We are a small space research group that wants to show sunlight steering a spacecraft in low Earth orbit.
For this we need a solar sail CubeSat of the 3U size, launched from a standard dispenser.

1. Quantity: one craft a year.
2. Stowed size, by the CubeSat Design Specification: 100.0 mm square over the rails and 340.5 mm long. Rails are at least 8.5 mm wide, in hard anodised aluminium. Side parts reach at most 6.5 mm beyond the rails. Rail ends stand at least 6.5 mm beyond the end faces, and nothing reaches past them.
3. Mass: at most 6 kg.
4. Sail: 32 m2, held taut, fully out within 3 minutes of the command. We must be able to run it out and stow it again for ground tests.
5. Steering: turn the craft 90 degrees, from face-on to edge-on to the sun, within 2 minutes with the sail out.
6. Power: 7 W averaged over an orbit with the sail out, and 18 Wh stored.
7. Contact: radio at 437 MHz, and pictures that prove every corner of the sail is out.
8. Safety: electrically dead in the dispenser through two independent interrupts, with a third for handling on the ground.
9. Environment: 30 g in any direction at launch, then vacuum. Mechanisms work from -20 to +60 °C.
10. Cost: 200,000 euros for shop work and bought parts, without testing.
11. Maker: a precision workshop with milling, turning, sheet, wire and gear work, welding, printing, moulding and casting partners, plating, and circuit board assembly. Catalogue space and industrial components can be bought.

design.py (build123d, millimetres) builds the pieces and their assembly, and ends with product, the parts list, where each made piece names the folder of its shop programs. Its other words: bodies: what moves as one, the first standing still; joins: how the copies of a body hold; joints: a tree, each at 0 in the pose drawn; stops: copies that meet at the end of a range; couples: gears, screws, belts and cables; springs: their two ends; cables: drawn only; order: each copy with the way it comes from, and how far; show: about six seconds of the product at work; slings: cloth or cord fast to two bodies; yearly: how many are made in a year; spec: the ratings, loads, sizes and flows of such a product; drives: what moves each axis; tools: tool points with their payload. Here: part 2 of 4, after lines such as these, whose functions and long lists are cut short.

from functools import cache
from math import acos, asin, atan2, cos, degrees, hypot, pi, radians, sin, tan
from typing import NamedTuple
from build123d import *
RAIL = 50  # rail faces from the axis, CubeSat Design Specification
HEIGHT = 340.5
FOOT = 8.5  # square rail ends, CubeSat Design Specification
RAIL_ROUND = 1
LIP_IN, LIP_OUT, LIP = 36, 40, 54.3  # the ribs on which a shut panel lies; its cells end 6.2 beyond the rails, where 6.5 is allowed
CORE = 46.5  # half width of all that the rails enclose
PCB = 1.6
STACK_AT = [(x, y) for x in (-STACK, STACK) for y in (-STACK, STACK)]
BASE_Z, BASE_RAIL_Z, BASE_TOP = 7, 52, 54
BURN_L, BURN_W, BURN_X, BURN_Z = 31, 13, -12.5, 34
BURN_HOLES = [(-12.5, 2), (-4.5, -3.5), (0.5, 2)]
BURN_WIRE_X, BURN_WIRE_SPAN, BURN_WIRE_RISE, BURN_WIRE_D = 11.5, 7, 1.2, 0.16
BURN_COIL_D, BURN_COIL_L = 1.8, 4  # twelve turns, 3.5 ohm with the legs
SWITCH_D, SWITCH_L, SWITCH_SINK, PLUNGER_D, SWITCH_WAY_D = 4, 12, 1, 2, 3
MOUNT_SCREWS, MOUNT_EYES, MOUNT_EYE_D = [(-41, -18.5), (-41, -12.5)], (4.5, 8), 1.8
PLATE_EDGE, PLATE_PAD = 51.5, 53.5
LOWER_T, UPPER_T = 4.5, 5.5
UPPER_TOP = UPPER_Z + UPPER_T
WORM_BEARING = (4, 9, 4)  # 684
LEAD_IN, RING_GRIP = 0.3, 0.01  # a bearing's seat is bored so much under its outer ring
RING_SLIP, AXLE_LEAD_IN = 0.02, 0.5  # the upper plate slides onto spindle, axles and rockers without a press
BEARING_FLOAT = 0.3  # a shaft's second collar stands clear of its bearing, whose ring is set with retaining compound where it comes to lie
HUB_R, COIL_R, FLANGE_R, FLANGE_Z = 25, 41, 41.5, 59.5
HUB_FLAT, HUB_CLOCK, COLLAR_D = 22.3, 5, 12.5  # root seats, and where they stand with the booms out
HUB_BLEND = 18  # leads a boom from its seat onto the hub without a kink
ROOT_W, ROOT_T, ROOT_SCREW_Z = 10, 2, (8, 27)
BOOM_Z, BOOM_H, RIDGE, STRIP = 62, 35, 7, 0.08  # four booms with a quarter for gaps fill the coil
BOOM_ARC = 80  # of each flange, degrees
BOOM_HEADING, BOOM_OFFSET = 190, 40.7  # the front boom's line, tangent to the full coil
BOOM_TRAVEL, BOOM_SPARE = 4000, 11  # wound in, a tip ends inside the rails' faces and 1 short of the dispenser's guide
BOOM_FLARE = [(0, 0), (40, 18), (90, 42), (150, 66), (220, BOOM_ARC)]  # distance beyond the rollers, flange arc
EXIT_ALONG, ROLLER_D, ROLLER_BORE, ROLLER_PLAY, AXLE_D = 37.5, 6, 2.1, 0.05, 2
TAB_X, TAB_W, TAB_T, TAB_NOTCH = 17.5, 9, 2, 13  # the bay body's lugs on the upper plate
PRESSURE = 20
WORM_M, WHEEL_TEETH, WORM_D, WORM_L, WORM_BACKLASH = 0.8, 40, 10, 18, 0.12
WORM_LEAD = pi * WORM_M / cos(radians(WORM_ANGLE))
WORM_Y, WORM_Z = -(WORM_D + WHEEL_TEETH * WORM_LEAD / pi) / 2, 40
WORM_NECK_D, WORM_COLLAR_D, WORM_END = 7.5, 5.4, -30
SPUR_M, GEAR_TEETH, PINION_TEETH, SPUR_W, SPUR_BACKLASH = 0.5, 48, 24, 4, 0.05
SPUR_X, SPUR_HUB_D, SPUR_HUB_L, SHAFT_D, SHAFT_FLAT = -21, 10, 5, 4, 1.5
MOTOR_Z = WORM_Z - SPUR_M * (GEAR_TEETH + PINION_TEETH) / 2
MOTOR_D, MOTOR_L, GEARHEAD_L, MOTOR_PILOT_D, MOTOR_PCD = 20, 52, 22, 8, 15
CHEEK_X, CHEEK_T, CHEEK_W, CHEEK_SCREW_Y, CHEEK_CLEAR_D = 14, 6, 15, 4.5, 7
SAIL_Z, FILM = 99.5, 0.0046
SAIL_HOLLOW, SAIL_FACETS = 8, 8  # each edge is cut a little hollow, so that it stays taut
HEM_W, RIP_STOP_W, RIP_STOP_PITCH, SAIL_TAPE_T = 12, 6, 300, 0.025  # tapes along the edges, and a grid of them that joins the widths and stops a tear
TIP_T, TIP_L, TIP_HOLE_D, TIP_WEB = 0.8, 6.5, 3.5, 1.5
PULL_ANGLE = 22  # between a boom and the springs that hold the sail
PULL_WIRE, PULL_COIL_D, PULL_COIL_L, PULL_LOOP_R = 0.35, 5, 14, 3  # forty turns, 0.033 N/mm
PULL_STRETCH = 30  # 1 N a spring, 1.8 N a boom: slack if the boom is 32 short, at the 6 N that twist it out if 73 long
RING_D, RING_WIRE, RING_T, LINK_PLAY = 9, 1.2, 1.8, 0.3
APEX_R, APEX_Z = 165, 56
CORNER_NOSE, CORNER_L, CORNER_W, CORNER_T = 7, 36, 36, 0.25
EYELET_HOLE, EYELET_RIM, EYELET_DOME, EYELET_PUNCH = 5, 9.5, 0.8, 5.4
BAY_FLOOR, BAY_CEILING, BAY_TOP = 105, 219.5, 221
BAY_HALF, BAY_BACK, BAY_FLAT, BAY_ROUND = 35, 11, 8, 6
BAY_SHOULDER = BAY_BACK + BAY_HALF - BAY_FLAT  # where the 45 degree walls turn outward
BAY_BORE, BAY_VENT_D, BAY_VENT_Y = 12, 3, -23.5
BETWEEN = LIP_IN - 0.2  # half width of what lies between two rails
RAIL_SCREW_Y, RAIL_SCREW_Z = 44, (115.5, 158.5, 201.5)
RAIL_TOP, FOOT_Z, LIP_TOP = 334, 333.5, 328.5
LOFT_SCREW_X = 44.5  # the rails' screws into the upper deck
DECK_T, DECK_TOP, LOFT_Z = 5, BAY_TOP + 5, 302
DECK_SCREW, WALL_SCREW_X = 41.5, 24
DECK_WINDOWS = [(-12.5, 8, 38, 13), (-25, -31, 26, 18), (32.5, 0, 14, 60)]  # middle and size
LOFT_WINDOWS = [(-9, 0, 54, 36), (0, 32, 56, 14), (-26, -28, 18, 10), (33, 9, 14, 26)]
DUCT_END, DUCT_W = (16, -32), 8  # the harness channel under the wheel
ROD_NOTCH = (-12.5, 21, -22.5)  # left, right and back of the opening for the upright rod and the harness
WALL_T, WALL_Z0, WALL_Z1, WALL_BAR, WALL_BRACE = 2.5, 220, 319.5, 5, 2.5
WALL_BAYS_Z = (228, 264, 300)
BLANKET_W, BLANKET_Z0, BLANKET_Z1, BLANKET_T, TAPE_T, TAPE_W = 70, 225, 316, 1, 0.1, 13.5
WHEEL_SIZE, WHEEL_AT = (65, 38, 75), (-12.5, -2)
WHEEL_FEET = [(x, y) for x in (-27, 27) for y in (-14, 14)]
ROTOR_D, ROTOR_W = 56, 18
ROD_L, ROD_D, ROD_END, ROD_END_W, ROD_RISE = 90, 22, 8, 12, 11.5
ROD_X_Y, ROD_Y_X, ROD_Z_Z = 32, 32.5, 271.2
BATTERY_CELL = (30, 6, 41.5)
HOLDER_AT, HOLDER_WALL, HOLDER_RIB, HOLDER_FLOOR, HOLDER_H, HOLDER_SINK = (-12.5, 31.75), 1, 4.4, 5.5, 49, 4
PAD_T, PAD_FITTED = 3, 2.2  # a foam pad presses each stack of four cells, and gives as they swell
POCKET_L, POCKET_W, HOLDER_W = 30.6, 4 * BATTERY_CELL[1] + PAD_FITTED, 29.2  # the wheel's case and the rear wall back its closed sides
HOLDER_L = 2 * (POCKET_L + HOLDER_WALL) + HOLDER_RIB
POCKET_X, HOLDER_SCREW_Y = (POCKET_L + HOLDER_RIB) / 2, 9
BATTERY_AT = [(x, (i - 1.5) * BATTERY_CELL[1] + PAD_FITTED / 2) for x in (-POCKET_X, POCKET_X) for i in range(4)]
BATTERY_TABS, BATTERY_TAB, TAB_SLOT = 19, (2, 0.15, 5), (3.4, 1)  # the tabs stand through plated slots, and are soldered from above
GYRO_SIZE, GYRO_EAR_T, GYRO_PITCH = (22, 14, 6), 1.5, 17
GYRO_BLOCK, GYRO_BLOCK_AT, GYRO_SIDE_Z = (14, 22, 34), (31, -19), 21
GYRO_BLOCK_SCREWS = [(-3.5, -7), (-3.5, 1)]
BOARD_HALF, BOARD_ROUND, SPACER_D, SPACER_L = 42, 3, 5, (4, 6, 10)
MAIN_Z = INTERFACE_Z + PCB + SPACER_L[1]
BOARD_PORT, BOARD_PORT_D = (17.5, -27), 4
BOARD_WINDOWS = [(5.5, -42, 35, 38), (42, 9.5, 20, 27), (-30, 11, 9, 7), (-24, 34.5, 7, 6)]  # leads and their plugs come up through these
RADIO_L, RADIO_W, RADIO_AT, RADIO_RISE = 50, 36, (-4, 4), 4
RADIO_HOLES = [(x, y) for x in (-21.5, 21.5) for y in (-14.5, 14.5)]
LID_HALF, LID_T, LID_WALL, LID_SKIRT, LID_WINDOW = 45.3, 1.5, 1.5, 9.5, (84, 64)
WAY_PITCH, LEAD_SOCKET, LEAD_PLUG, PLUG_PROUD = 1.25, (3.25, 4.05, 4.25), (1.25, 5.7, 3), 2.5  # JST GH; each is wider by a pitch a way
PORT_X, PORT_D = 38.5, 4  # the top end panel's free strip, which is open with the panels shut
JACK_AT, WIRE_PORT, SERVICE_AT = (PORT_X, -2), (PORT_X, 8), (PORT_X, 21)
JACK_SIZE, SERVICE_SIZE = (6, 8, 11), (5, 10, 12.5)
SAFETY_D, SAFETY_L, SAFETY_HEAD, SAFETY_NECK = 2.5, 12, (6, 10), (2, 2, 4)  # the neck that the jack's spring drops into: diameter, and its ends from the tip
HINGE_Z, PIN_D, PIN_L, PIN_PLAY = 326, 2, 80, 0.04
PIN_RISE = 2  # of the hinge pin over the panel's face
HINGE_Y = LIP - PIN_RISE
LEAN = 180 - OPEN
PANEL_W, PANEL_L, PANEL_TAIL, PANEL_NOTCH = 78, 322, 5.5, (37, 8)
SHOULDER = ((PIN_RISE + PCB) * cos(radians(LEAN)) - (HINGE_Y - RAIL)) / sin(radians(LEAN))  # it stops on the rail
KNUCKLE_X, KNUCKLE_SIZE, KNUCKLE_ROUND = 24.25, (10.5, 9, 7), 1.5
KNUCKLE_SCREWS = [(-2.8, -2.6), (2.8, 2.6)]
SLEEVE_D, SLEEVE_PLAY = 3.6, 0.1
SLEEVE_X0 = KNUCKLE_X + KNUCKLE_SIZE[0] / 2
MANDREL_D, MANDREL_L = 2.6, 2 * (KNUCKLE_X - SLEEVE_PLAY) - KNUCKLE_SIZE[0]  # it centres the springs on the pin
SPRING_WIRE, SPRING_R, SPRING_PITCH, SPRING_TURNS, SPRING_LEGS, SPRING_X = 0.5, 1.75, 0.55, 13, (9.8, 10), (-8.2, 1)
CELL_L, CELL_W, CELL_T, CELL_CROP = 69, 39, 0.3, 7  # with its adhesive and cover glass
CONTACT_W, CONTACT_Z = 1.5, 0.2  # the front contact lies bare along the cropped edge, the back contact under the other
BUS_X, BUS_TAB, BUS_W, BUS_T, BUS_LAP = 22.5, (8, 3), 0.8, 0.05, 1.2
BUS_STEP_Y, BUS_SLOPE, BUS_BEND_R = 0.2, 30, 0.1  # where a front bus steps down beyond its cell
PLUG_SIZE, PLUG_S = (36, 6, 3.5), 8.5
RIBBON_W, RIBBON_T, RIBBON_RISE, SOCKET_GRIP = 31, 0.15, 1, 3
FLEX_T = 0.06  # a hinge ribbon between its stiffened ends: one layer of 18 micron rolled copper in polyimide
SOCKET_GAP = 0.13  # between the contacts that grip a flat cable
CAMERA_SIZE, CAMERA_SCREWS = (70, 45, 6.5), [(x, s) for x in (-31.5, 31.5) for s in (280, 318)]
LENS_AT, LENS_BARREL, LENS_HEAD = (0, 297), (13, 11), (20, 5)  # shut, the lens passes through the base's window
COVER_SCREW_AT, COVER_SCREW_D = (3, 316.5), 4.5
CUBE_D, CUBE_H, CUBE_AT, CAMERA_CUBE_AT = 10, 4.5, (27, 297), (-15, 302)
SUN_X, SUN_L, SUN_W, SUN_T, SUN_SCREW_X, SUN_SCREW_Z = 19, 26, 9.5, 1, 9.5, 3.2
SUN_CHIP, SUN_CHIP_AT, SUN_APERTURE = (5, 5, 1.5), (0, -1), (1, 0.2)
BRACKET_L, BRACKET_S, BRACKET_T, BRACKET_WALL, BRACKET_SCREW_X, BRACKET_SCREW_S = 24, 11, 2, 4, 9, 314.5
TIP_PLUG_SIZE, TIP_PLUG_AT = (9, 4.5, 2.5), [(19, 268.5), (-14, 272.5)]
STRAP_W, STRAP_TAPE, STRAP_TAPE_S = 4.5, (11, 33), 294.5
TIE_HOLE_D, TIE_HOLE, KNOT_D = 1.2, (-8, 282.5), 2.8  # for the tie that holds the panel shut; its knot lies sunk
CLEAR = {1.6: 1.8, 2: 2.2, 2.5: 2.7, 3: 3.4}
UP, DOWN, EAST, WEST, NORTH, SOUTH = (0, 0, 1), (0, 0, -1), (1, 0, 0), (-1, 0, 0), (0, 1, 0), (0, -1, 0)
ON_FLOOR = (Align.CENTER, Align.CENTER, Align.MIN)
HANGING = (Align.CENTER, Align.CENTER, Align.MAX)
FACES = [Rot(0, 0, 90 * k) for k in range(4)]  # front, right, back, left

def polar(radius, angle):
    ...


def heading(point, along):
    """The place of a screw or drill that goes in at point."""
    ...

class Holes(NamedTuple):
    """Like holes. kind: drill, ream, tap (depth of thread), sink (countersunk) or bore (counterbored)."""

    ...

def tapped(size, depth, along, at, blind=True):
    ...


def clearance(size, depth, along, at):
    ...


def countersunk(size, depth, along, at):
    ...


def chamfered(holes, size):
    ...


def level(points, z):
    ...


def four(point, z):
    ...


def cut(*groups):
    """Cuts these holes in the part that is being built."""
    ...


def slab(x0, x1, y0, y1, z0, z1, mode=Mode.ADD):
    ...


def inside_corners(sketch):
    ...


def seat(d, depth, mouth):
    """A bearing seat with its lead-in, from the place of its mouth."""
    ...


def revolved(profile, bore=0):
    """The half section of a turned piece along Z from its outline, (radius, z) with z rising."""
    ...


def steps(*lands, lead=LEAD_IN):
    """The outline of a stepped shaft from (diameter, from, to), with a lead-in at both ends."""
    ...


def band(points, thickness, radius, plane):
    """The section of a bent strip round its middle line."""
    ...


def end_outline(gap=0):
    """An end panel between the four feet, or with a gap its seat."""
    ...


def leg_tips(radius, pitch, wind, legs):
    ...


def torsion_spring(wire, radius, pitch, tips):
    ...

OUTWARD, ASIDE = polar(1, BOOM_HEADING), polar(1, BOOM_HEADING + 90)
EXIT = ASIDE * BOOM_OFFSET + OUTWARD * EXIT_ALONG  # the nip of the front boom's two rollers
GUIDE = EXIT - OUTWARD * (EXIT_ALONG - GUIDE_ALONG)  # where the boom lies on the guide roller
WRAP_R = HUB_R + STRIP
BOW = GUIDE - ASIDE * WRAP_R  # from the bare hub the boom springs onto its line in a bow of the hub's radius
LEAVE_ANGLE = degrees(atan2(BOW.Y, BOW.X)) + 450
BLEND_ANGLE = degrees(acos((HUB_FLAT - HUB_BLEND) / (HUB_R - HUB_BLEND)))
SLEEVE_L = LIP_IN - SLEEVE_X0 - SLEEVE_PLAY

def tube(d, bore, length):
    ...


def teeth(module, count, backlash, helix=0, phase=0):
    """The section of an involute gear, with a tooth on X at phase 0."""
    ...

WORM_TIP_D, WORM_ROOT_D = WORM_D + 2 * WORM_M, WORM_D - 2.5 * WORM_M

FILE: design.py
WORM_OUTLINE = steps(
    (SHAFT_D, WORM_END, -CHEEK_X),
    (WORM_COLLAR_D, -CHEEK_X, 1 - CHEEK_X),
    (WORM_NECK_D, 1 - CHEEK_X, -WORM_L / 2),
    (WORM_TIP_D, -WORM_L / 2, WORM_L / 2),
    (WORM_NECK_D, WORM_L / 2, CHEEK_X - 1),
    (WORM_COLLAR_D, CHEEK_X - 1, CHEEK_X - BEARING_FLOAT),
    (SHAFT_D - RING_SLIP, CHEEK_X - BEARING_FLOAT, CHEEK_X + WORM_BEARING[2] + 0.5),
)
SHAFT_FLAT_L = SPUR_HUB_L + 1


def worm_gap(radius):
    return WORM_LEAD / 2 + (2 * radius - WORM_D) * tan(radians(PRESSURE))


@cache
def make_worm():
    inner, outer = WORM_ROOT_D / 2, WORM_TIP_D / 2 + 0.2
    with BuildPart() as groove:
        with BuildLine() as turn:
            Helix(WORM_LEAD, WORM_LEAD, WORM_D / 2)
        with BuildSketch(Plane.XZ):
            Polygon(*[(r, side * worm_gap(r) / 2) for r, side in ((inner, -1), (outer, -1), (outer, 1), (inner, 1))], align=None)
        sweep(path=turn.line, is_frenet=True)
    turns = int(WORM_L / 2 / WORM_LEAD) + 2
    with BuildPart() as worm:
        revolve(revolved(WORM_OUTLINE), Axis.Z)
        for i in range(-turns, turns):
            with Locations((0, 0, i * WORM_LEAD)):
                add(groove.part, mode=Mode.SUBTRACT)
        slab(-SHAFT_D, SHAFT_D, SHAFT_FLAT, SHAFT_D, WORM_END, WORM_END + SHAFT_FLAT_L, Mode.SUBTRACT)
    return worm.part


SPUR_L = SPUR_W + SPUR_HUB_L
SPUR_TAP = tapped(2, (SPUR_HUB_D - SHAFT_D) / 2 + 0.5, WEST, [(SPUR_HUB_D / 2, 0, SPUR_W + SPUR_HUB_L / 2)], blind=False)


def spur(count, phase):
    with BuildPart() as gear:
        extrude(teeth(SPUR_M, count, SPUR_BACKLASH, phase=phase), SPUR_W)
        Cylinder(SPUR_HUB_D / 2, SPUR_L, align=ON_FLOOR)
        seat(SHAFT_D, SPUR_L, heading((0, 0, 0), UP))
        cut(SPUR_TAP)
    return gear.part


@cache
def make_worm_gear():
    return spur(GEAR_TEETH, 0)


@cache
def make_motor_pinion():
    return spur(PINION_TEETH, 0.5)


CHEEK_RISE, MOTOR_DROP = BASE_TOP - WORM_Z, WORM_Z - MOTOR_Z
MOTOR_SCREWS = [polar(MOTOR_PCD / 2, a) for a in (30, 150, 270)]
CHEEK_TAPS = tapped(2.5, 6.5, SOUTH, [(x, CHEEK_RISE, CHEEK_T / 2) for x in (-CHEEK_SCREW_Y, CHEEK_SCREW_Y)])
MOTOR_SINKS = countersunk(2, CHEEK_T, UP, [(p.X, p.Y - MOTOR_DROP, 0) for p in MOTOR_SCREWS])


def cheek(with_motor):
    with BuildPart() as part:
        with BuildSketch() as outline:
            Circle(CHEEK_W / 2)
            Rectangle(CHEEK_W, CHEEK_RISE, align=(Align.CENTER, Align.MIN))
            if with_motor:
                Rectangle(CHEEK_W, MOTOR_DROP, align=(Align.CENTER, Align.MAX))
                with Locations((0, -MOTOR_DROP)):
                    Circle(MOTOR_D / 2 + 1)
                    Circle(MOTOR_PILOT_D / 2, mode=Mode.SUBTRACT)
                fillet([v for v in inside_corners(outline.sketch)], 3.2)
            Circle(CHEEK_CLEAR_D / 2, mode=Mode.SUBTRACT)
        extrude(amount=CHEEK_T)
        seat(WORM_BEARING[1] - RING_GRIP, WORM_BEARING[2], heading((0, 0, CHEEK_T), DOWN))
        cut(CHEEK_TAPS, *[MOTOR_SINKS] * with_motor)
    return part.part


@cache
def make_motor_cheek():
    return cheek(True)


@cache
def make_end_cheek():
    return cheek(False)


MOTOR_TAPS = tapped(2, 4, DOWN, level(MOTOR_SCREWS, 0), blind=False)
MOTOR_SHAFT_L = -WORM_END - CHEEK_X


@cache
def make_gearmotor():
    with BuildPart() as motor:
        revolve(revolved(steps((MOTOR_D, -MOTOR_L, -GEARHEAD_L - 0.5), (MOTOR_D - 1, -GEARHEAD_L - 0.5, -GEARHEAD_L), (MOTOR_D, -GEARHEAD_L, 0), (MOTOR_PILOT_D - 0.02, 0, 2))), Axis.Z)
        cut(MOTOR_TAPS, Holes("drill", SHAFT_D + 0.04, 12, DOWN, [(0, 0, 2)]))
    return motor.part


@cache
def make_gearmotor_shaft():
    with BuildPart() as shaft:
        revolve(revolved(steps((SHAFT_D, -9.95, MOTOR_SHAFT_L))), Axis.Z)
        slab(-SHAFT_D, SHAFT_D, -SHAFT_FLAT, -SHAFT_D, MOTOR_SHAFT_L - SHAFT_FLAT_L, MOTOR_SHAFT_L, Mode.SUBTRACT)
    return shaft.part


# ================================================================ booms
BOOM_OUT = BOOM_TRAVEL + BOOM_SPARE  # from the rollers to the tip
FLANGE_W = BOOM_H - RIDGE
ROOT_NORMAL = polar(1, HUB_CLOCK)
BOOM_FRAME = Plane(EXIT, x_dir=OUTWARD).location  # X along the front boom, Y away from the hub


def strip_section(side, arc):
    """One strip across the boom, its flange curled through arc degrees; side 1 is the outer strip."""
    def flange(y, share):
        if not arc:
            return (side * y, FLANGE_W * (1 - share))
        middle, angle = FLANGE_W / radians(arc), radians(arc) * share
        radius = middle + STRIP / 2 - y
        return (side * (middle + STRIP / 2 - radius * cos(angle)), FLANGE_W - radius * sin(angle))

    def curl(*points):
        return Edge.make_three_point_arc(*points) if arc else Edge.make_line(points[0], points[-1])

    corners = [flange(0, 0), (0, BOOM_H), (side * STRIP, BOOM_H), flange(STRIP, 0)]
    edges = [Edge.make_line(a, b) for a, b in zip(corners, corners[1:])]
    edges += [curl(*[flange(STRIP, s) for s in (0, 0.5, 1)]), Edge.make_line(flange(STRIP, 1), flange(0, 1)), curl(*[flange(0, s) for s in (1, 0.5, 0)])]
    return Face(Wire(edges))


def root_line(lift):
    """The way of a flattened boom from its clamp round the hub to the rollers, lift outside its middle."""
    wrap, on_hub = WRAP_R + lift, HUB_CLOCK + 360 - BLEND_ANGLE
    with BuildLine() as way:
        blend = CenterArc(polar(HUB_R - HUB_BLEND, on_hub), HUB_BLEND + STRIP + lift, HUB_CLOCK, -BLEND_ANGLE)
        Line(ROOT_NORMAL * (HUB_FLAT + STRIP + lift) + polar(ROOT_W / 2, HUB_CLOCK + 90), blend @ 0)
        CenterArc((0, 0), wrap, on_hub, LEAVE_ANGLE - on_hub)
        Line(polar(wrap, LEAVE_ANGLE), BOW + polar(wrap, LEAVE_ANGLE))
        CenterArc(BOW, wrap, LEAVE_ANGLE, BOOM_HEADING + 90 - LEAVE_ANGLE)
        Line(GUIDE + ASIDE * lift, EXIT + ASIDE * lift)
    return way.wire()


def free_strip(side):
    """As it is rolled, along X from the rollers' place."""
    root = root_line(0).length
    radius = FLANGE_W / radians(BOOM_ARC)
    with BuildPart() as strip:
        extrude(Plane.YZ.offset(-root) * strip_section(side, BOOM_ARC), root + BOOM_OUT, dir=EAST)
        for z in ROOT_SCREW_Z:
            lean = (FLANGE_W - z) / radius
            normal = Vector(0, side * cos(lean), sin(lean))
            cut(clearance(2, 2, -normal, [Vector(ROOT_W / 2 - root, side * (radius + STRIP / 2), FLANGE_W) - normal * (radius - 1)]))
    return strip.part


def boom_strip(side):
    """As it sits: the clamp and the rollers hold its root flat, and the flange springs open beyond them."""
    with BuildPart() as run:
        loft([Plane.YZ.offset(x) * strip_section(side, arc) for x, arc in BOOM_FLARE + [(BOOM_OUT / 8, BOOM_ARC), (BOOM_OUT, BOOM_ARC)]], ruled=True)
    with BuildPart() as strip:
        with BuildSketch():
            with BuildLine():
                middle, face = root_line(0), root_line(side * STRIP)
                add([middle, face])
                Line(middle @ 0, face @ 0)
                Line(middle @ 1, face @ 1)
            make_face()
        extrude(amount=BOOM_H, dir=UP)
        cut(clearance(2, 2, -ROOT_NORMAL, [ROOT_NORMAL * (HUB_FLAT + 1) + Vector(0, 0, z) for z in ROOT_SCREW_Z]))
        add(BOOM_FRAME * run.part)
    return strip.part


@cache
def make_inner_boom_strip():
    return boom_strip(-1)


@cache
def make_outer_boom_strip():
    return boom_strip(1)


TIP_EYE = (TIP_WEB + TIP_HOLE_D / 2, SAIL_Z - BOOM_Z - FLANGE_W)  # from the tab's inner, lower corner


@cache
def make_tip_tab():
    with BuildPart() as tab:
        with BuildSketch():
            RectangleRounded(TIP_L, TIP_EYE[1] + TIP_EYE[0], 1, align=(Align.MIN, Align.MIN))
            with Locations(TIP_EYE):
                Circle(TIP_HOLE_D / 2, mode=Mode.SUBTRACT)
        extrude(amount=TIP_T)
    return tab.part


# ================================================================ sail
PULL_FREE = PULL_COIL_L + 3 * PULL_LOOP_R
PULL_L = PULL_FREE + PULL_STRETCH  # between the wires of a spring's two loops
RING_REACH = RING_D / 2 - RING_WIRE - LINK_PLAY
PULL_START = RING_REACH - PULL_WIRE / 2
RING_ALONG = PULL_L + 2 * PULL_START
EYELET_ALONG = RING_ALONG + RING_REACH + EYELET_HOLE / 2 - 0.2
TIP_RING = BOOM_FRAME * Pos(BOOM_OUT - TIP_L + TIP_WEB - RING_REACH, -STRIP - TIP_T / 2, SAIL_Z)


def pull_line(side):
    """From the ring on the front boom's tip toward the sail on that side, along X."""
    return TIP_RING * Rot(0, 0, 180 - side * PULL_ANGLE)


OUTER_EYELETS = [pull_line(1) * Pos(EYELET_ALONG), FACES[1] * pull_line(-1) * Pos(EYELET_ALONG)]  # of the front quadrant
APEX = polar(APEX_R, BOOM_HEADING + 45) + Vector(0, 0, APEX_Z)
SAIL_LEGS = [eyelet.position - APEX for eyelet in OUTER_EYELETS]
SAIL_PLANE = Plane(APEX, x_dir=SAIL_LEGS[0] + SAIL_LEGS[1], z_dir=SAIL_LEGS[0].cross(SAIL_LEGS[1]))


def in_film(eyelet):
    at, ahead = (SAIL_PLANE.to_local_coords((eyelet * Pos(x)).position) for x in (0, 1))
    return Location((at.X, at.Y), degrees(atan2(ahead.Y - at.Y, ahead.X - at.X)))


SAIL_CORNERS = [in_film(OUTER_EYELETS[0]), in_film(OUTER_EYELETS[1]), Location()]  # X into the film


def sail_edge(corner, following):
    start, end = (corner * Pos(-CORNER_NOSE / 2 - 1, -CORNER_NOSE / 2)).position, (following * Pos(-CORNER_NOSE / 2 - 1, CORNER_NOSE / 2)).position
    inward = (end - start).normalized().rotate(Axis.Z, 90) * 4 * SAIL_HOLLOW
    return [start + (end - start) * share + inward * share * (1 - share) for share in (i / SAIL_FACETS for i in range(SAIL_FACETS + 1))]


SAIL_OUTLINE = [point for i in range(3) for point in sail_edge(SAIL_CORNERS[i - 1], SAIL_CORNERS[i])]


@cache
def make_sail_quadrant():
    with BuildPart() as film:
        with BuildSketch():
            Polygon(*SAIL_OUTLINE, align=None)
            with Locations(*SAIL_CORNERS):
                Circle(EYELET_PUNCH / 2, mode=Mode.SUBTRACT)
        extrude(amount=FILM, dir=UP)
    return film.part


@cache
def make_sail_tape():
    with BuildSketch() as bare:
        Polygon(*SAIL_OUTLINE, align=None)
        offset(amount=-HEM_W, kind=Kind.INTERSECTION)
        count = 2 * (BOOM_TRAVEL // RIP_STOP_PITCH) + 1
        with GridLocations(RIP_STOP_PITCH, 0, count, 1):
            Rectangle(RIP_STOP_W, 2 * BOOM_TRAVEL, mode=Mode.SUBTRACT)
        with GridLocations(0, RIP_STOP_PITCH, 1, count):
            Rectangle(2 * BOOM_TRAVEL, RIP_STOP_W, mode=Mode.SUBTRACT)
    with BuildPart() as tape:
        with BuildSketch():
            Polygon(*SAIL_OUTLINE, align=None)
            add(bare.sketch, mode=Mode.SUBTRACT)
            with Locations(*SAIL_CORNERS):
                Circle(EYELET_PUNCH / 2, mode=Mode.SUBTRACT)
        extrude(amount=SAIL_TAPE_T, dir=UP)
    return tape.part


@cache
def make_corner_tab():
    nose = [(-CORNER_NOSE, CORNER_NOSE / 2), (-CORNER_NOSE / 2, CORNER_NOSE), (CORNER_L, CORNER_W / 2)]
    with BuildPart() as tab:
        with BuildSketch():
            Polygon(*nose[::-1], *[(x, -y) for x, y in nose], align=None)
            Circle(EYELET_PUNCH / 2, mode=Mode.SUBTRACT)
        extrude(amount=CORNER_T)
    return tab.part


@cache
def make_eyelet():
    bore, tube_r, rim, under = EYELET_HOLE / 2, EYELET_PUNCH / 2, EYELET_RIM / 2, -FILM - SAIL_TAPE_T
    with BuildPart() as eyelet:
        with BuildSketch(Plane.XZ):
            with BuildLine():
                Polyline((bore, CORNER_T), (bore, -0.4), (rim, -0.4), (rim, under), (tube_r, under), (tube_r, CORNER_T), (rim, CORNER_T))
                ThreePointArc((rim, CORNER_T), ((bore + rim) / 2, CORNER_T + EYELET_DOME), (bore, CORNER_T))
            make_face()
        revolve(axis=Axis.Z)
    return eyelet.part


@cache
def make_sail_spring():
    with BuildPart() as spring:
        with Locations(Location((PULL_L / 2, 0, 0), (0, 90, 0))):
            Cylinder(PULL_COIL_D / 2, PULL_COIL_L + PULL_STRETCH)
            Cylinder(PULL_COIL_D / 2 - PULL_WIRE, PULL_COIL_L + PULL_STRETCH, mode=Mode.SUBTRACT)
        with Locations(Pos(PULL_LOOP_R) * Rot(90, 0, 0), Pos(PULL_L - PULL_LOOP_R)):
            Torus(PULL_LOOP_R, PULL_WIRE / 2)
    return spring.part


@cache
def make_split_ring():
    with BuildPart() as ring:
        with BuildSketch(Plane.XZ):
            with Locations(((RING_D - RING_WIRE) / 2, 0)):
                RectangleRounded(RING_WIRE, RING_T, 0.5)
        revolve(axis=Axis.Z)
    return ring.part


# ================================================================ sail bays and rails
BAY_H = BAY_TOP - UPPER_TOP
BAY_SECTION = [(-BAY_HALF, -2 * RAIL), (BAY_HALF, -2 * RAIL), (BAY_HALF, -BAY_SHOULDER), (BAY_FLAT, -BAY_BACK), (-BAY_FLAT, -BAY_BACK), (-BAY_HALF, -BAY_SHOULDER)]
DECK_SCREWS = [(x, y) for x in (-DECK_SCREW, DECK_SCREW) for y in (-DECK_SCREW, DECK_SCREW)]
RAIL_TAPS = tapped(2.5, 5.5, WEST, [(CORE, y, z - UPPER_TOP) for y in (-RAIL_SCREW_Y, RAIL_SCREW_Y) for z in RAIL_SCREW_Z])
RAIL_VENTS = Holes("drill", RAIL_TAPS.drill, CORE - BAY_HALF, WEST, RAIL_TAPS.at)  # the tapping holes run on into the bays
TAB_HOLES = clearance(2.5, TAB_T, NORTH, [(x, -PLATE_EDGE, -UPPER_T / 2) for x in (-TAB_X, TAB_X)])
BAY_HOLES = [
    Holes("drill", BAY_BORE, BAY_H, UP, [(0, 0, 0)]),
    Holes("drill", BAY_VENT_D, BAY_FLOOR - UPPER_TOP, UP, four((0, BAY_VENT_Y), 0)),
    tapped(2.5, 6, DOWN, level(DECK_SCREWS, BAY_H)),
    *[holes.on_face(k) for holes in (RAIL_TAPS, RAIL_VENTS) for k in (0, 2)],
    *[TAB_HOLES.on_face(k) for k in range(4)],
]


@cache
def make_bay_body():
    with BuildPart() as bay:
        with BuildSketch(Plane.XY.offset(BAY_FLOOR - UPPER_TOP)):
            Polygon(*BAY_SECTION, align=None)
        extrude(amount=BAY_CEILING - BAY_FLOOR)
        fillet(bay.edges().filter_by(lambda e: e.center().Y > 1 - 2 * RAIL), BAY_ROUND)
    with BuildPart() as body:
        slab(-CORE, CORE, -CORE, CORE, 0, BAY_H)
        with Locations(*FACES):
            add(bay.part, mode=Mode.SUBTRACT)
            slab(-BETWEEN, BETWEEN, -PLATE_EDGE, -CORE, 0, BAY_FLOOR - UPPER_TOP)
            for x in (-TAB_X, TAB_X):
                slab(x - TAB_W / 2, x + TAB_W / 2, -PLATE_EDGE, TAB_T - PLATE_EDGE, -UPPER_T, 0)
        cut(*BAY_HOLES)
    return body.part


def rail_holes(hand):
    """hand 1: the rail at +X, -Y and the one across from it; -1: the other two."""
    inward, z = (-hand, 0, 0), HINGE_Z - UPPER_TOP
    return [
        countersunk(2.5, RAIL - CORE, inward, [(hand * RAIL, -RAIL_SCREW_Y, z - UPPER_TOP) for z in RAIL_SCREW_Z]),
        countersunk(2, RAIL - CORE, NORTH, [(hand * LOFT_SCREW_X, -RAIL, LOFT_Z + DECK_T / 2 - UPPER_TOP)]),
        Holes("ream", PIN_D, LIP_OUT - LIP_IN, (hand, 0, 0), [(hand * LIP_IN, -HINGE_Y, z)]),
        Holes("ream", PIN_D, LIP_OUT - LIP_IN, SOUTH, [(hand * HINGE_Y, -LIP_IN, z)]),
    ]


def rail(hand):
    with BuildPart() as part:
        for x0, x1, y0, y1, z0, z1 in (
            (LIP_IN, RAIL, CORE, RAIL, UPPER_TOP, RAIL_TOP),
            (CORE, RAIL, LIP_IN, RAIL, UPPER_TOP, RAIL_TOP),
            (LIP_IN, LIP_OUT, RAIL, LIP, UPPER_TOP, LIP_TOP),
            (RAIL, LIP, LIP_IN, LIP_OUT, UPPER_TOP, LIP_TOP),
            (RAIL - FOOT, RAIL, RAIL - FOOT, RAIL, FOOT_Z, HEIGHT),
        ):
            slab(hand * x0, hand * x1, -y0, -y1, z0 - UPPER_TOP, z1 - UPPER_TOP)
        fillet(part.edges().filter_by(Axis.Z).filter_by(lambda e: min(abs(e.center().X), abs(e.center().Y)) > RAIL - 0.1), RAIL_ROUND)
        cut(*rail_holes(hand))
    return part.part


@cache
def make_right_rail():
    return rail(1)


@cache
def make_left_rail():
    return rail(-1)


# ================================================================ avionics cage
ROD_SCREW = (ROD_L - ROD_END) / 2
WALL_TAPS = tapped(2, 5, NORTH, [(x, -CORE, DECK_T / 2) for x in (-WALL_SCREW_X, WALL_SCREW_X)])
HOLDER_SCREWS = [(HOLDER_AT[0] + x, HOLDER_AT[1]) for x in (-POCKET_X, POCKET_X)]
DECK_SINKS = countersunk(2.5, DECK_T, DOWN, level(DECK_SCREWS, DECK_T))
UNIT_SINKS = countersunk(2.5, DECK_T, UP, [*[(WHEEL_AT[0] + x, WHEEL_AT[1] + y, 0) for x, y in WHEEL_FEET], (ROD_Y_X, -ROD_SCREW, 0), (ROD_Y_X, ROD_SCREW, 0)])
DECK_HOLES = [DECK_SINKS, UNIT_SINKS, tapped(2, DECK_T, DOWN, level(HOLDER_SCREWS, DECK_T), blind=False), *[WALL_TAPS.on_face(k) for k in range(4)]]
ROD_SINKS = countersunk(2.5, DECK_T, DOWN, [(x, ROD_X_Y, DECK_T) for x in (-ROD_SCREW, ROD_SCREW)])
GYRO_SINKS = countersunk(2, DECK_T, DOWN, [(GYRO_BLOCK_AT[0] + x, GYRO_BLOCK_AT[1] + y, DECK_T) for x, y in GYRO_BLOCK_SCREWS])
LOFT_TAPS = tapped(2, 5, NORTH, [(x, -CORE, DECK_T / 2) for x in (-LOFT_SCREW_X, LOFT_SCREW_X)])
LOFT_HOLES = [ROD_SINKS, GYRO_SINKS, tapped(2.5, DECK_T, DOWN, level(STACK_AT, DECK_T), blind=False), LOFT_TAPS, LOFT_TAPS.on_face(2), *[WALL_TAPS.on_face(k) for k in range(4)]]


def windows(table, radius=3.2):
    for x, y, length, width in table:
        with Locations((x, y)):
            RectangleRounded(length, width, radius, mode=Mode.SUBTRACT)


@cache
def make_lower_deck():
    with BuildPart() as deck:
        with BuildSketch():
            RectangleRounded(2 * CORE, 2 * CORE, 0.5)
            windows(DECK_WINDOWS)
            with BuildLine(mode=Mode.PRIVATE) as duct:
                FilletPolyline((0, -4), (0, DUCT_END[1] + 6), (DUCT_END[0] - 2, DUCT_END[1]), radius=8)
            SlotArc(duct.wire(), DUCT_W + 2, mode=Mode.SUBTRACT)
            Circle(BAY_BORE / 2, mode=Mode.SUBTRACT)
        extrude(amount=DECK_T)
        cut(*DECK_HOLES)
    return deck.part


@cache
def make_upper_deck():
    left, right, back = ROD_NOTCH
    with BuildPart() as deck:
        with BuildSketch():
            RectangleRounded(2 * CORE, 2 * CORE, 0.5)
            windows(LOFT_WINDOWS + [((left + right) / 2, back - RAIL / 2, right - left, RAIL)])
        extrude(amount=DECK_T)
        cut(*LOFT_HOLES)
    return deck.part

WALL_SINKS = countersunk(2, WALL_T, DOWN, [(x, z + DECK_T / 2 - WALL_Z0, WALL_T) for x in (-WALL_SCREW_X, WALL_SCREW_X) for z in (BAY_TOP, LOFT_Z)])
WALL_ROD_SINKS = countersunk(2.5, WALL_T, DOWN, [(0, ROD_Z_Z + z - WALL_Z0, WALL_T) for z in (-ROD_SCREW, ROD_SCREW)])


@cache
def make_truss_wall():
    wide, high = BETWEEN - 1.5 * WALL_BAR, WALL_BAYS_Z[1] - WALL_BAYS_Z[0] - WALL_BRACE
    with BuildSketch() as braced:
        Rectangle(wide, high)
        for way in (-1, 1):
            Rectangle(2 * high, WALL_BRACE, rotation=way * degrees(atan2(high, wide)), mode=Mode.SUBTRACT)
        fillet(braced.vertices(), 1.2)
    with BuildPart() as wall:
        with BuildSketch():
            RectangleRounded(2 * BETWEEN, WALL_Z1 - WALL_Z0, 1, align=(Align.CENTER, Align.MIN))
            with Locations((0, WALL_BAYS_Z[1] - WALL_Z0)), GridLocations(wide + WALL_BAR + 2, high + WALL_BRACE, 2, 2):
                add(braced.sketch, mode=Mode.SUBTRACT)
        extrude(amount=WALL_T)
        cut(WALL_SINKS, WALL_ROD_SINKS)
    return wall.part


BLANKET_H = BLANKET_Z1 - BLANKET_Z0


@cache
def make_blanket():
    with BuildPart() as blanket:
        Box(BLANKET_W - 1, BLANKET_H - 1, BLANKET_T, align=ON_FLOOR)
    return blanket.part


@cache
def make_blanket_tape():
    with BuildPart() as tape:
        with BuildSketch():
            Rectangle(BLANKET_W, BLANKET_H)
            Rectangle(BLANKET_W - 2 * TAPE_W, BLANKET_H - 2 * TAPE_W, mode=Mode.SUBTRACT)
        extrude(amount=TAPE_T)
    return tape.part


LID_HOLES = [clearance(2.5, LID_T, UP, level(STACK_AT, 0))]


@cache
def make_top_frame():
    with BuildPart() as lid:
        with BuildSketch(Plane.XY.offset(-LID_SKIRT)):
            RectangleRounded(2 * LID_HALF, 2 * LID_HALF, 3.2 + LID_WALL)
        extrude(amount=LID_SKIRT + LID_T)
        with BuildSketch():
            RectangleRounded(2 * (LID_HALF - LID_WALL), 2 * (LID_HALF - LID_WALL), 3.2)
        extrude(amount=-LID_SKIRT, mode=Mode.SUBTRACT)
        with BuildSketch() as window:  # a cross, clear of every land under the end panel
            for turn in (0, 90):
                Rectangle(*LID_WINDOW, rotation=turn)
            fillet(window.vertices(), 3.2)
        extrude(amount=LID_T, mode=Mode.SUBTRACT)
        cut(*LID_HOLES)
    return lid.part


HOLDER_SINKS = Holes("bore", 2.4, HOLDER_FLOOR, DOWN, [(x, 0, HOLDER_FLOOR) for x in (-POCKET_X, POCKET_X)], head=(4.6, HOLDER_SINK))
LID_SCREWS = [(0, -HOLDER_SCREW_Y), (0, HOLDER_SCREW_Y)]


@cache
def make_battery_holder():
    with BuildPart() as holder:
        Box(HOLDER_L, HOLDER_W, HOLDER_H, align=ON_FLOOR)
        fillet(holder.edges().filter_by(Axis.Z), 1.5)
        with Locations((-POCKET_X, 0, HOLDER_FLOOR), (POCKET_X, 0, HOLDER_FLOOR)):
            Box(POCKET_L, POCKET_W, HOLDER_H, align=ON_FLOOR, mode=Mode.SUBTRACT)
        cut(HOLDER_SINKS, Holes("drill", 1.7, 7, DOWN, level(LID_SCREWS, HOLDER_H)))
    return holder.part


@cache
def make_battery_pad():
    with BuildPart() as pad:
        Box(BATTERY_CELL[0], BATTERY_CELL[2], PAD_T, align=(Align.CENTER, Align.MIN, Align.MIN))
    return pad.part


GYRO_SEATS = [  # one module on each of three faces of the block
    Plane((GYRO_BLOCK[0] / 2, 0, GYRO_SIDE_Z), x_dir=UP, z_dir=EAST),
    Plane((0, GYRO_BLOCK[1] / 2, GYRO_SIDE_Z), x_dir=UP, z_dir=NORTH),
    Plane((0, 0, 0), x_dir=NORTH, z_dir=DOWN),
]
GYRO_EARS = [(-GYRO_PITCH / 2, 0), (GYRO_PITCH / 2, 0)]
GYRO_BLOCK_HOLES = [
    tapped(2, 6, DOWN, level(GYRO_BLOCK_SCREWS, GYRO_BLOCK[2])),
    *[tapped(2, 4.5, tuple(-face.z_dir), [face.from_local_coords(p) for p in GYRO_EARS]) for face in GYRO_SEATS],
]


@cache
def make_gyro_block():
    with BuildPart() as block:
        Box(*GYRO_BLOCK, align=ON_FLOOR)
        cut(*GYRO_BLOCK_HOLES)
    return block.part


# ================================================================ circuit boards
def board(outline, holes, thickness=PCB, sinks=()):
    """holes: (diameter, places)"""
    with BuildPart() as part:
        with BuildSketch():
            add(outline)
            for d, places in holes:
                with Locations(*places):
                    Circle(d / 2, mode=Mode.SUBTRACT)
        extrude(amount=thickness)
        cut(*sinks)
    return part.part


def rounded_plate(length, width, radius):
    with BuildSketch() as outline:
        RectangleRounded(length, width, radius)
    return outline.sketch


KNUCKLE_POINTS = [(side * KNUCKLE_X + x, s) for side in (-1, 1) for x, s in KNUCKLE_SCREWS]
BRACKET_POINTS = [(SUN_X + x, BRACKET_SCREW_S) for x in (-BRACKET_SCREW_X, BRACKET_SCREW_X)]
PANEL_SINKS = [
    countersunk(2, PCB, UP, level(KNUCKLE_POINTS + CAMERA_SCREWS + BRACKET_POINTS, 0)),
    chamfered(Holes("sink", TIE_HOLE_D, PCB, UP, level([TIE_HOLE], 0)), (KNOT_D - TIE_HOLE_D) / 2),
]


@cache
def make_solar_panel():
    half = [(PANEL_NOTCH[0] / 2, PANEL_NOTCH[1]), (PANEL_NOTCH[0] / 2, -PANEL_TAIL), (SLEEVE_X0 + 0.5, -PANEL_TAIL), (SLEEVE_X0 + 0.5, SHOULDER), (PANEL_W / 2, SHOULDER), (PANEL_W / 2, PANEL_L)]
    with BuildSketch() as outline:
        Polygon(*half, *[(-x, s) for x, s in half[::-1]], align=None)
        fillet(inside_corners(outline.sketch), 1)
    return board(outline.sketch, [], sinks=PANEL_SINKS)


@cache
def make_end_panel():
    with BuildSketch() as outline:
        add(end_outline())
        windows([(*SERVICE_AT, SERVICE_SIZE[0] + 1, SERVICE_SIZE[1] + 1)], 1)
    return board(outline.sketch, [(CLEAR[2.5], STACK_AT), (PORT_D, [JACK_AT, WIRE_PORT]), (CLEAR[2], [(-x, y) for x, y in MOUNT_SCREWS])])


@cache
def make_interface_board():
    with BuildSketch() as outline:
        RectangleRounded(2 * BOARD_HALF, 2 * BOARD_HALF, BOARD_ROUND)
        windows(BOARD_WINDOWS, 2)
    return board(outline.sketch, [(CLEAR[2.5], STACK_AT)])


RADIO_POINTS = [(RADIO_AT[0] + x, RADIO_AT[1] + y) for x, y in RADIO_HOLES]


@cache
def make_main_board():
    return board(rounded_plate(2 * BOARD_HALF, 2 * BOARD_HALF, BOARD_ROUND), [(CLEAR[2.5], STACK_AT), (CLEAR[2], RADIO_POINTS), (BOARD_PORT_D, [BOARD_PORT])])


@cache
def make_radio_board():
    return board(rounded_plate(RADIO_L, RADIO_W, 2), [(CLEAR[2], RADIO_HOLES)])


@cache
def make_battery_board():
    with BuildSketch() as outline:
        RectangleRounded(HOLDER_L, HOLDER_W, 1.5)
        with Locations(*BATTERY_AT), GridLocations(BATTERY_TABS, 0, 2, 1):
            SlotOverall(*TAB_SLOT, mode=Mode.SUBTRACT)
    return board(outline.sketch, [(2.4, LID_SCREWS)])


@cache
def make_burn_board():
    return board(rounded_plate(BURN_L, BURN_W, 2), [(CLEAR[2], BURN_HOLES)])


SUN_HOLES = [(x, SUN_SCREW_Z - SUN_W / 2) for x in (-SUN_SCREW_X, SUN_SCREW_X)]


@cache
def make_sun_sensor_board():
    return board(rounded_plate(SUN_L, SUN_W, 1), [(CLEAR[1.6], SUN_HOLES)], SUN_T)


# ================================================================ panel hinges and fittings
KNUCKLE_HOLES = [
    Holes("ream", PIN_D, KNUCKLE_SIZE[0], EAST, [(-KNUCKLE_SIZE[0] / 2, 0, PIN_RISE)]),
    tapped(2, KNUCKLE_SIZE[2], DOWN, level(KNUCKLE_SCREWS, KNUCKLE_SIZE[2]), blind=False),
    tapped(2, KNUCKLE_SIZE[2] - PIN_RISE, DOWN, [(0, 0, KNUCKLE_SIZE[2])], blind=False),
]


@cache
def make_knuckle():
    with BuildPart() as knuckle:
        Box(*KNUCKLE_SIZE, align=ON_FLOOR)
        fillet(knuckle.edges().filter_by(Axis.Z), KNUCKLE_ROUND)
        cut(*KNUCKLE_HOLES)
    return knuckle.part


PIN_OUTLINE = steps((PIN_D - PIN_PLAY, 0, PIN_L))


@cache
def make_hinge_pin():
    with BuildPart() as pin:
        revolve(revolved(PIN_OUTLINE), Axis.Z)
    return pin.part


@cache
def make_hinge_sleeve():
    return tube(SLEEVE_D, ROLLER_BORE, SLEEVE_L)


@cache
def make_spring_mandrel():
    with BuildPart() as mandrel:
        with BuildSketch():
            Circle(MANDREL_D / 2)
            Circle(ROLLER_BORE / 2, mode=Mode.SUBTRACT)
        extrude(amount=MANDREL_L)
    return mandrel.part


def leg_angle(along, across, gap):
    """The lean of a leg that leaves the coil and passes a point, along and across from the pin, at gap."""
    return degrees(atan2(across, along) + asin(gap / hypot(along, across)))


WALL_FACE = CORE + WALL_T
FIXED_LEG = leg_angle(SPRING_LEGS[0], -SPRING_R, HINGE_Y - WALL_FACE - SPRING_WIRE / 2)  # its tip bears on the truss wall, 3 under the edge
MOVING_LEG = LEAN + leg_angle(PLUG_S, PLUG_SIZE[2] - PIN_RISE, SPRING_R + SPRING_WIRE / 2)  # it bears on the panel's socket
SPRING_WIND = 360 * SPRING_TURNS + MOVING_LEG - FIXED_LEG
SPRING_TIPS = leg_tips(SPRING_R, SPRING_PITCH, SPRING_WIND, SPRING_LEGS)


@cache
def make_hinge_spring():
    return torsion_spring(SPRING_WIRE, SPRING_R, SPRING_PITCH, SPRING_TIPS)


def comb(start, length):
    """The outline of a bus: three tabs that run along Y from a spine at start."""
    edge = (Align.CENTER, Align.MIN)
    with BuildSketch() as outline:
        with Locations((0, start)):
            Rectangle(2 * BUS_X, BUS_W, align=edge)
            with GridLocations(BUS_X, 0, 3, 1):
                Rectangle(BUS_TAB[0], length, align=edge)
    return outline.sketch


BUS_FOOT = (BUS_STEP_Y + CONTACT_Z / tan(radians(BUS_SLOPE)), BUS_TAB[1] - BUS_LAP)


@cache
def make_cell_bus():
    """From a cell's front contact down to the board: under the back of the next cell, or onto the string's minus land."""
    middle = [(y, z + BUS_T / 2) for ends, z in (((-BUS_LAP, BUS_STEP_Y), CONTACT_Z), (BUS_FOOT, 0)) for y in ends]
    with BuildPart() as bus:
        extrude(band(middle, BUS_T, BUS_BEND_R + BUS_T / 2, Plane.YZ), CELL_L / 2, both=True)
        extrude(comb(-BUS_LAP, BUS_TAB[1]), CELL_T, both=True, mode=Mode.INTERSECT)
    return bus.part


@cache
def make_back_bus():
    """From the string's plus land under the back of its first cell."""
    with BuildPart() as bus:
        extrude(comb(BUS_LAP - BUS_TAB[1], BUS_TAB[1]), BUS_T)
    return bus.part


SUN_TAPS = tapped(1.6, BRACKET_WALL, SOUTH, [(x, 0, SUN_SCREW_Z) for x in (-SUN_SCREW_X, SUN_SCREW_X)], blind=False)
BRACKET_HOLES = [SUN_TAPS, clearance(2, BRACKET_T, DOWN, [(x - SUN_X, s - PANEL_L, BRACKET_T) for x, s in BRACKET_POINTS])]


@cache
def make_sensor_bracket():
    with BuildPart() as bracket:
        slab(-BRACKET_L / 2, BRACKET_L / 2, -BRACKET_S, 0, 0, BRACKET_T)
        slab(-BRACKET_L / 2, BRACKET_L / 2, -BRACKET_WALL, 0, 0, CAMERA_SIZE[2])
        cut(*BRACKET_HOLES)
    return bracket.part


SAFETY_OUTLINE = steps((SAFETY_D, -SAFETY_L, 0), (SAFETY_HEAD[0], 0, SAFETY_HEAD[1]), lead=0.5)
SAFETY_GROOVE = [z - SAFETY_L for z in SAFETY_NECK[1:]]


@cache
def make_safety_pin():
    """Remove before flight: it holds the jack's contact open, and so the whole bus off."""
    with BuildPart() as pin:
        revolve(revolved(SAFETY_OUTLINE), Axis.Z)
        revolve(revolved([(SAFETY_D, z) for z in SAFETY_GROOVE], SAFETY_NECK[0]), Axis.Z, mode=Mode.SUBTRACT)
    return pin.part


# ================================================================ bought units
@cache
def make_solar_cell():
    half = [(CELL_L / 2, 0), (CELL_L / 2, CELL_W - CELL_CROP), (CELL_L / 2 - CELL_CROP, CELL_W)]
    with BuildPart() as cell:
        with BuildSketch():
            Polygon(*half, *[(-x, y) for x, y in half[::-1]], align=None)
        extrude(amount=CELL_T)
        slab(-CELL_L, CELL_L, CELL_W - CONTACT_W, CELL_W, CONTACT_Z, CELL_T, Mode.SUBTRACT)
        slab(-CELL_L, CELL_L, 0, CONTACT_W, 0, BUS_T, Mode.SUBTRACT)
    return cell.part


CAMERA_TAPS = [
    tapped(2, CAMERA_SIZE[2], UP, [(x, s - PANEL_L, 0) for x, s in CAMERA_SCREWS], blind=False),
    SUN_TAPS._replace(at=[(SUN_X + x, y, z) for x, y, z in SUN_TAPS.at], depth=3.5),
]


@cache
def make_camera():
    with BuildPart() as camera:
        Box(*CAMERA_SIZE, align=(Align.CENTER, Align.MAX, Align.MIN))
        fillet(camera.edges().filter_by(Axis.Z), 1)
        chamfer(camera.faces().sort_by(Axis.Z)[-1].edges(), 0.5)
        with Locations((LENS_AT[0], LENS_AT[1] - PANEL_L, CAMERA_SIZE[2])):
            Cylinder(LENS_BARREL[0] / 2 + 1.5, 2, align=ON_FLOOR)
        with BuildSketch(Plane.XY.offset(CAMERA_SIZE[2])):  # the sunk screw of its cover
            with Locations((COVER_SCREW_AT[0], COVER_SCREW_AT[1] - PANEL_L)):
                Circle(COVER_SCREW_D / 2 + 0.3)
                Circle(COVER_SCREW_D / 2, mode=Mode.SUBTRACT)
                RegularPolygon(0.8, 6)
        extrude(amount=-0.8, mode=Mode.SUBTRACT)
        cut(*CAMERA_TAPS, Holes("drill", TIE_HOLE_D, CAMERA_SIZE[2], UP, [(TIE_HOLE[0], TIE_HOLE[1] - PANEL_L, 0)]))
    return camera.part


@cache
def make_camera_lens():
    (barrel, rise), (head, deep) = LENS_BARREL, LENS_HEAD
    with BuildPart() as lens:
        revolve(revolved([(barrel / 2, 2), (barrel / 2, rise - 1.5), (head / 2, rise), (head / 2, rise + deep - 0.5), (head / 2 - 0.5, rise + deep)]), Axis.Z)
    return lens.part


@cache
def make_camera_glass():
    radius = LENS_HEAD[0] / 2 - 2
    with BuildPart() as glass:
        with BuildSketch(Plane.XZ):
            with BuildLine():
                Polyline((0, 2), (0, 0), (radius, 0))
                TangentArc((0, 2), (radius, 0), tangent=(1, 0))
            make_face()
        revolve(axis=Axis.Z)
    return glass.part


@cache
def make_corner_cube():
    with BuildPart() as cube:
        Cylinder(CUBE_D / 2, CUBE_H, align=ON_FLOOR)
        chamfer(cube.faces().sort_by(Axis.Z)[-1].edges(), 1)
    return cube.part


def block(size, slot=None):
    """slot: width, and height over the board, of a flat cable's mouth; it opens toward -Y"""
    with BuildPart() as part:
        Box(*size, align=(Align.CENTER, Align.MIN, Align.MIN))
        chamfer(part.faces().sort_by(Axis.Z)[-1].edges().filter_by(Axis.Y), 0.4)
        if slot:
            slab(-slot[0] / 2, slot[0] / 2, 0, SOCKET_GRIP, slot[1] - SOCKET_GAP / 2, slot[1] + SOCKET_GAP / 2, Mode.SUBTRACT)
    return part.part


def ribbon(points, width, radius):
    with BuildPart() as part:
        extrude(band(points, RIBBON_T, radius, Plane.YZ), width / 2, both=True)
    return part.part


def beside_pin(s, n):
    """Y and Z, from the front hinge pin, of a point s along and n out of the open panel."""
    return (-s * sin(radians(LEAN)) - n * cos(radians(LEAN)), s * cos(radians(LEAN)) - n * sin(radians(LEAN)))


SOCKET_END = (HINGE_Y - BOARD_HALF + SOCKET_GRIP, MAIN_Z - RIBBON_RISE - HINGE_Z)
BIGHT_Y, BIGHT_Z = (3.6, 6.8), 6.5  # the slack that passes round the hinge when the panel shuts
RIBBON_FOOT = beside_pin(3, RIBBON_RISE - PIN_RISE)
HINGE_RIBBON = [beside_pin(PLUG_S + SOCKET_GRIP, RIBBON_RISE - PIN_RISE), RIBBON_FOOT, (BIGHT_Y[0], RIBBON_FOOT[1]), *[(y, BIGHT_Z) for y in BIGHT_Y], (BIGHT_Y[1], SOCKET_END[1]), SOCKET_END]
STRAP_START = TIP_PLUG_AT[0][1] + TIP_PLUG_SIZE[1] - PANEL_L
STRAP_RISE = CAMERA_SIZE[2] + RIBBON_T / 2
SENSOR_STRAP = [(STRAP_START - SOCKET_GRIP, RIBBON_RISE), (-35, RIBBON_RISE), (-22, STRAP_RISE), (0, STRAP_RISE)]
CAMERA_STRAP = [(STRAP_START - SOCKET_GRIP, RIBBON_RISE), (STRAP_START + 1.6, RIBBON_RISE), (STRAP_START + 3, STRAP_RISE), (0, STRAP_RISE)]


@cache
def make_hinge_ribbon():
    """Limp enough for the hinge's springs to bend it; stiffeners bring its ends up to the thickness that the sockets grip."""
    with BuildPart() as flex:
        extrude(band(HINGE_RIBBON, FLEX_T, 1.5, Plane.YZ), RIBBON_W / 2, both=True)
        with BuildSketch(Plane.YZ):
            for end, before in ((HINGE_RIBBON[0], HINGE_RIBBON[1]), (HINGE_RIBBON[-1], HINGE_RIBBON[-2])):
                way = Vector(end) - Vector(before)
                with Locations(Location(end, degrees(atan2(way.Y, way.X)))):
                    Rectangle(SOCKET_GRIP, RIBBON_T, align=(Align.MAX, Align.CENTER))
        extrude(amount=RIBBON_W / 2, both=True)
    return flex.part


@cache
def make_ribbon_tape():
    with BuildPart() as tape:
        Box(*STRAP_TAPE, TAPE_T, align=ON_FLOOR)
    return tape.part


@cache
def make_sun_sensor():
    """The sun falls through the aperture onto four quadrants, whose shares give its direction in two axes."""
    across, deep = SUN_APERTURE
    with BuildPart() as sensor:
        Box(*SUN_CHIP, align=ON_FLOOR)
        with Locations((0, 0, SUN_CHIP[2])):
            Box(across, across, deep, align=HANGING, mode=Mode.SUBTRACT)
    return sensor.part


LEAD_RISE = LEAD_SOCKET[2] / 2


def plug_shape(ways, mode=Mode.ADD, tight=0):
    """A lead's plug with its key rib, as it sits in its socket."""
    half, nose, high = (ways * WAY_PITCH + LEAD_PLUG[0] + tight) / 2, LEAD_PLUG[1] - PLUG_PROUD, (LEAD_PLUG[2] + tight) / 2
    slab(-half, half, -PLUG_PROUD, nose, LEAD_RISE - high, LEAD_RISE + high, mode)
    slab(0, half + 0.4, -PLUG_PROUD, nose, LEAD_RISE - high, LEAD_RISE - 0.5, mode)


@cache
def lead_socket(ways):
    """Its mouth lies at the origin, and opens toward -Y."""
    with BuildPart() as socket:
        Box(ways * WAY_PITCH + LEAD_SOCKET[0], *LEAD_SOCKET[1:], align=(Align.CENTER, Align.MIN, Align.MIN))
        plug_shape(ways, Mode.SUBTRACT)
    return socket.part


@cache
def lead_plug(ways):
    with BuildPart() as plug:
        plug_shape(ways, tight=0.02)
    return plug.part


@cache
def make_safety_jack():
    with BuildPart() as jack:
        Box(*JACK_SIZE, align=ON_FLOOR)
        seat(SAFETY_D + 0.05, JACK_SIZE[2] - 0.5, heading((0, 0, JACK_SIZE[2]), DOWN))
    return jack.part


@cache
def make_service_socket():
    width, length, height = SERVICE_SIZE
    with BuildPart() as socket:
        Box(*SERVICE_SIZE, align=ON_FLOOR)
        with BuildSketch(Plane.XY.offset(height)):
            Rectangle(width - 1.4, length - 1.4)
            Rectangle(width, 2.4, align=(Align.MIN, Align.CENTER))  # keyway
        extrude(amount=-4, mode=Mode.SUBTRACT)
    return socket.part


@cache
def make_battery_cell():
    with BuildPart() as cell:
        Box(*BATTERY_CELL, align=ON_FLOOR)
        fillet(cell.edges().filter_by(Axis.Z), 1.8)
        with Locations((0, (TAB_SLOT[1] - BATTERY_TAB[1]) / 2, BATTERY_CELL[2])), GridLocations(BATTERY_TABS, 0, 2, 1):
            Box(*BATTERY_TAB, align=ON_FLOOR)
    return cell.part


ROD_TAPS = tapped(2.5, 6, UP, [(x, 0, 0) for x in (-ROD_SCREW, ROD_SCREW)], blind=False)


@cache
def make_torque_rod():
    with BuildPart() as rod:
        with Locations((-ROD_SCREW, 0, 0), (ROD_SCREW, 0, 0)):
            Box(ROD_END, ROD_END_W, ROD_RISE + ROD_END_W / 2, align=ON_FLOOR)
        with Locations(Location((0, 0, ROD_RISE), (0, 90, 0))):
            Cylinder(ROD_END_W / 2 - 1, ROD_L - ROD_END)
            Cylinder(ROD_D / 2, ROD_L - 2 * ROD_END - 4)
        cut(ROD_TAPS)
    return rod.part


WHEEL_TAPS = tapped(2.5, 5, UP, level(WHEEL_FEET, 0), blind=False)
ROTOR_Z, ROTOR_HUB_D, ROTOR_SHAFT_D = WHEEL_SIZE[2] / 2, 22, 4


@cache
def make_wheel_housing():
    length, width, height = WHEEL_SIZE
    with BuildPart() as housing:
        Box(*WHEEL_SIZE, align=ON_FLOOR)
        slab(-length, length, -ROTOR_W / 2 - 2, ROTOR_W / 2 + 2, 7, height - 7, Mode.SUBTRACT)
        with BuildSketch(Plane.XZ):  # the front is an open frame, the back holds stator and driver
            with Locations((0, ROTOR_Z)):
                RectangleRounded(length - 8, height - 16, 4)
                Circle(8, mode=Mode.SUBTRACT)
                for angle in (45, -45):
                    Rectangle(2 * length, 5, rotation=angle, mode=Mode.SUBTRACT)
        extrude(amount=width, mode=Mode.SUBTRACT)
        with Locations(Location((0, 0, ROTOR_Z), (90, 0, 0))):
            Cylinder(ROTOR_SHAFT_D / 2 + 0.02, width - 5.9, mode=Mode.SUBTRACT)
        cut(WHEEL_TAPS)
    return housing.part


@cache
def make_wheel_rotor():
    shaft, half = WHEEL_SIZE[1] / 2 - 3, ROTOR_W / 2
    side = [(ROTOR_SHAFT_D / 2, shaft), (ROTOR_SHAFT_D / 2, half), (ROTOR_HUB_D / 2, half), (ROTOR_HUB_D / 2, 1), (ROTOR_D / 2 - 4, 1), (ROTOR_D / 2 - 4, half), (ROTOR_D / 2, half)]
    with BuildPart() as rotor:
        revolve(revolved([(r, -z) for r, z in side] + side[::-1]), Axis.Z)
        with PolarLocations(17.5, 6):
            Cylinder(4.5, 4, mode=Mode.SUBTRACT)
    return rotor.part


@cache
def make_gyro():
    length, width, height = GYRO_SIZE
    with BuildPart() as gyro:
        Box(length, width, GYRO_EAR_T, align=ON_FLOOR)
        Box(GYRO_PITCH - 5, width, height, align=ON_FLOOR)
        cut(clearance(2, GYRO_EAR_T, UP, level(GYRO_EARS, 0)))
    return gyro.part


@cache
def make_separation_switch():
    with BuildPart() as switch:
        Cylinder(SWITCH_D / 2, SWITCH_L, align=ON_FLOOR)
        Cylinder(PLUNGER_D / 2, SWITCH_SINK, align=HANGING)
    return switch.part


@cache
def make_burn_wire():
    half = BURN_WIRE_SPAN / 2
    with BuildPart() as wire:
        with Locations(Location((0, 0, BURN_WIRE_RISE + (BURN_COIL_D - BURN_WIRE_D) / 2), (90, 0, 0))):
            Cylinder(BURN_COIL_D / 2 + 0.02, BURN_COIL_L)
            Cylinder(BURN_COIL_D / 2 - BURN_WIRE_D - 0.02, BURN_COIL_L, mode=Mode.SUBTRACT)
        with BuildLine(Plane.YZ) as way:
            leg = [(half + 1, 0), (half - 0.3, 0), (BURN_COIL_L / 2 + 0.4, BURN_WIRE_RISE)]
            FilletPolyline(*[(-y, z) for y, z in leg], *leg[::-1], radius=0.3)
        with BuildSketch(Plane.XZ.offset(half + 1)):
            Circle(BURN_WIRE_D / 2)
        sweep(path=way.wire())
    return wire.part


# ================================================================ standard parts
HEADS = {("ISO4762", 2): (3.8, 2), ("ISO4762", 2.5): (4.5, 2.5), ("ISO7380", 2.5): (4.7, 1.4), ("ISO7045", 1.6): (3.2, 1.3), ("ISO7045", 2): (4, 1.6), ("TAPPING", 2.2): (4.2, 1.8)}
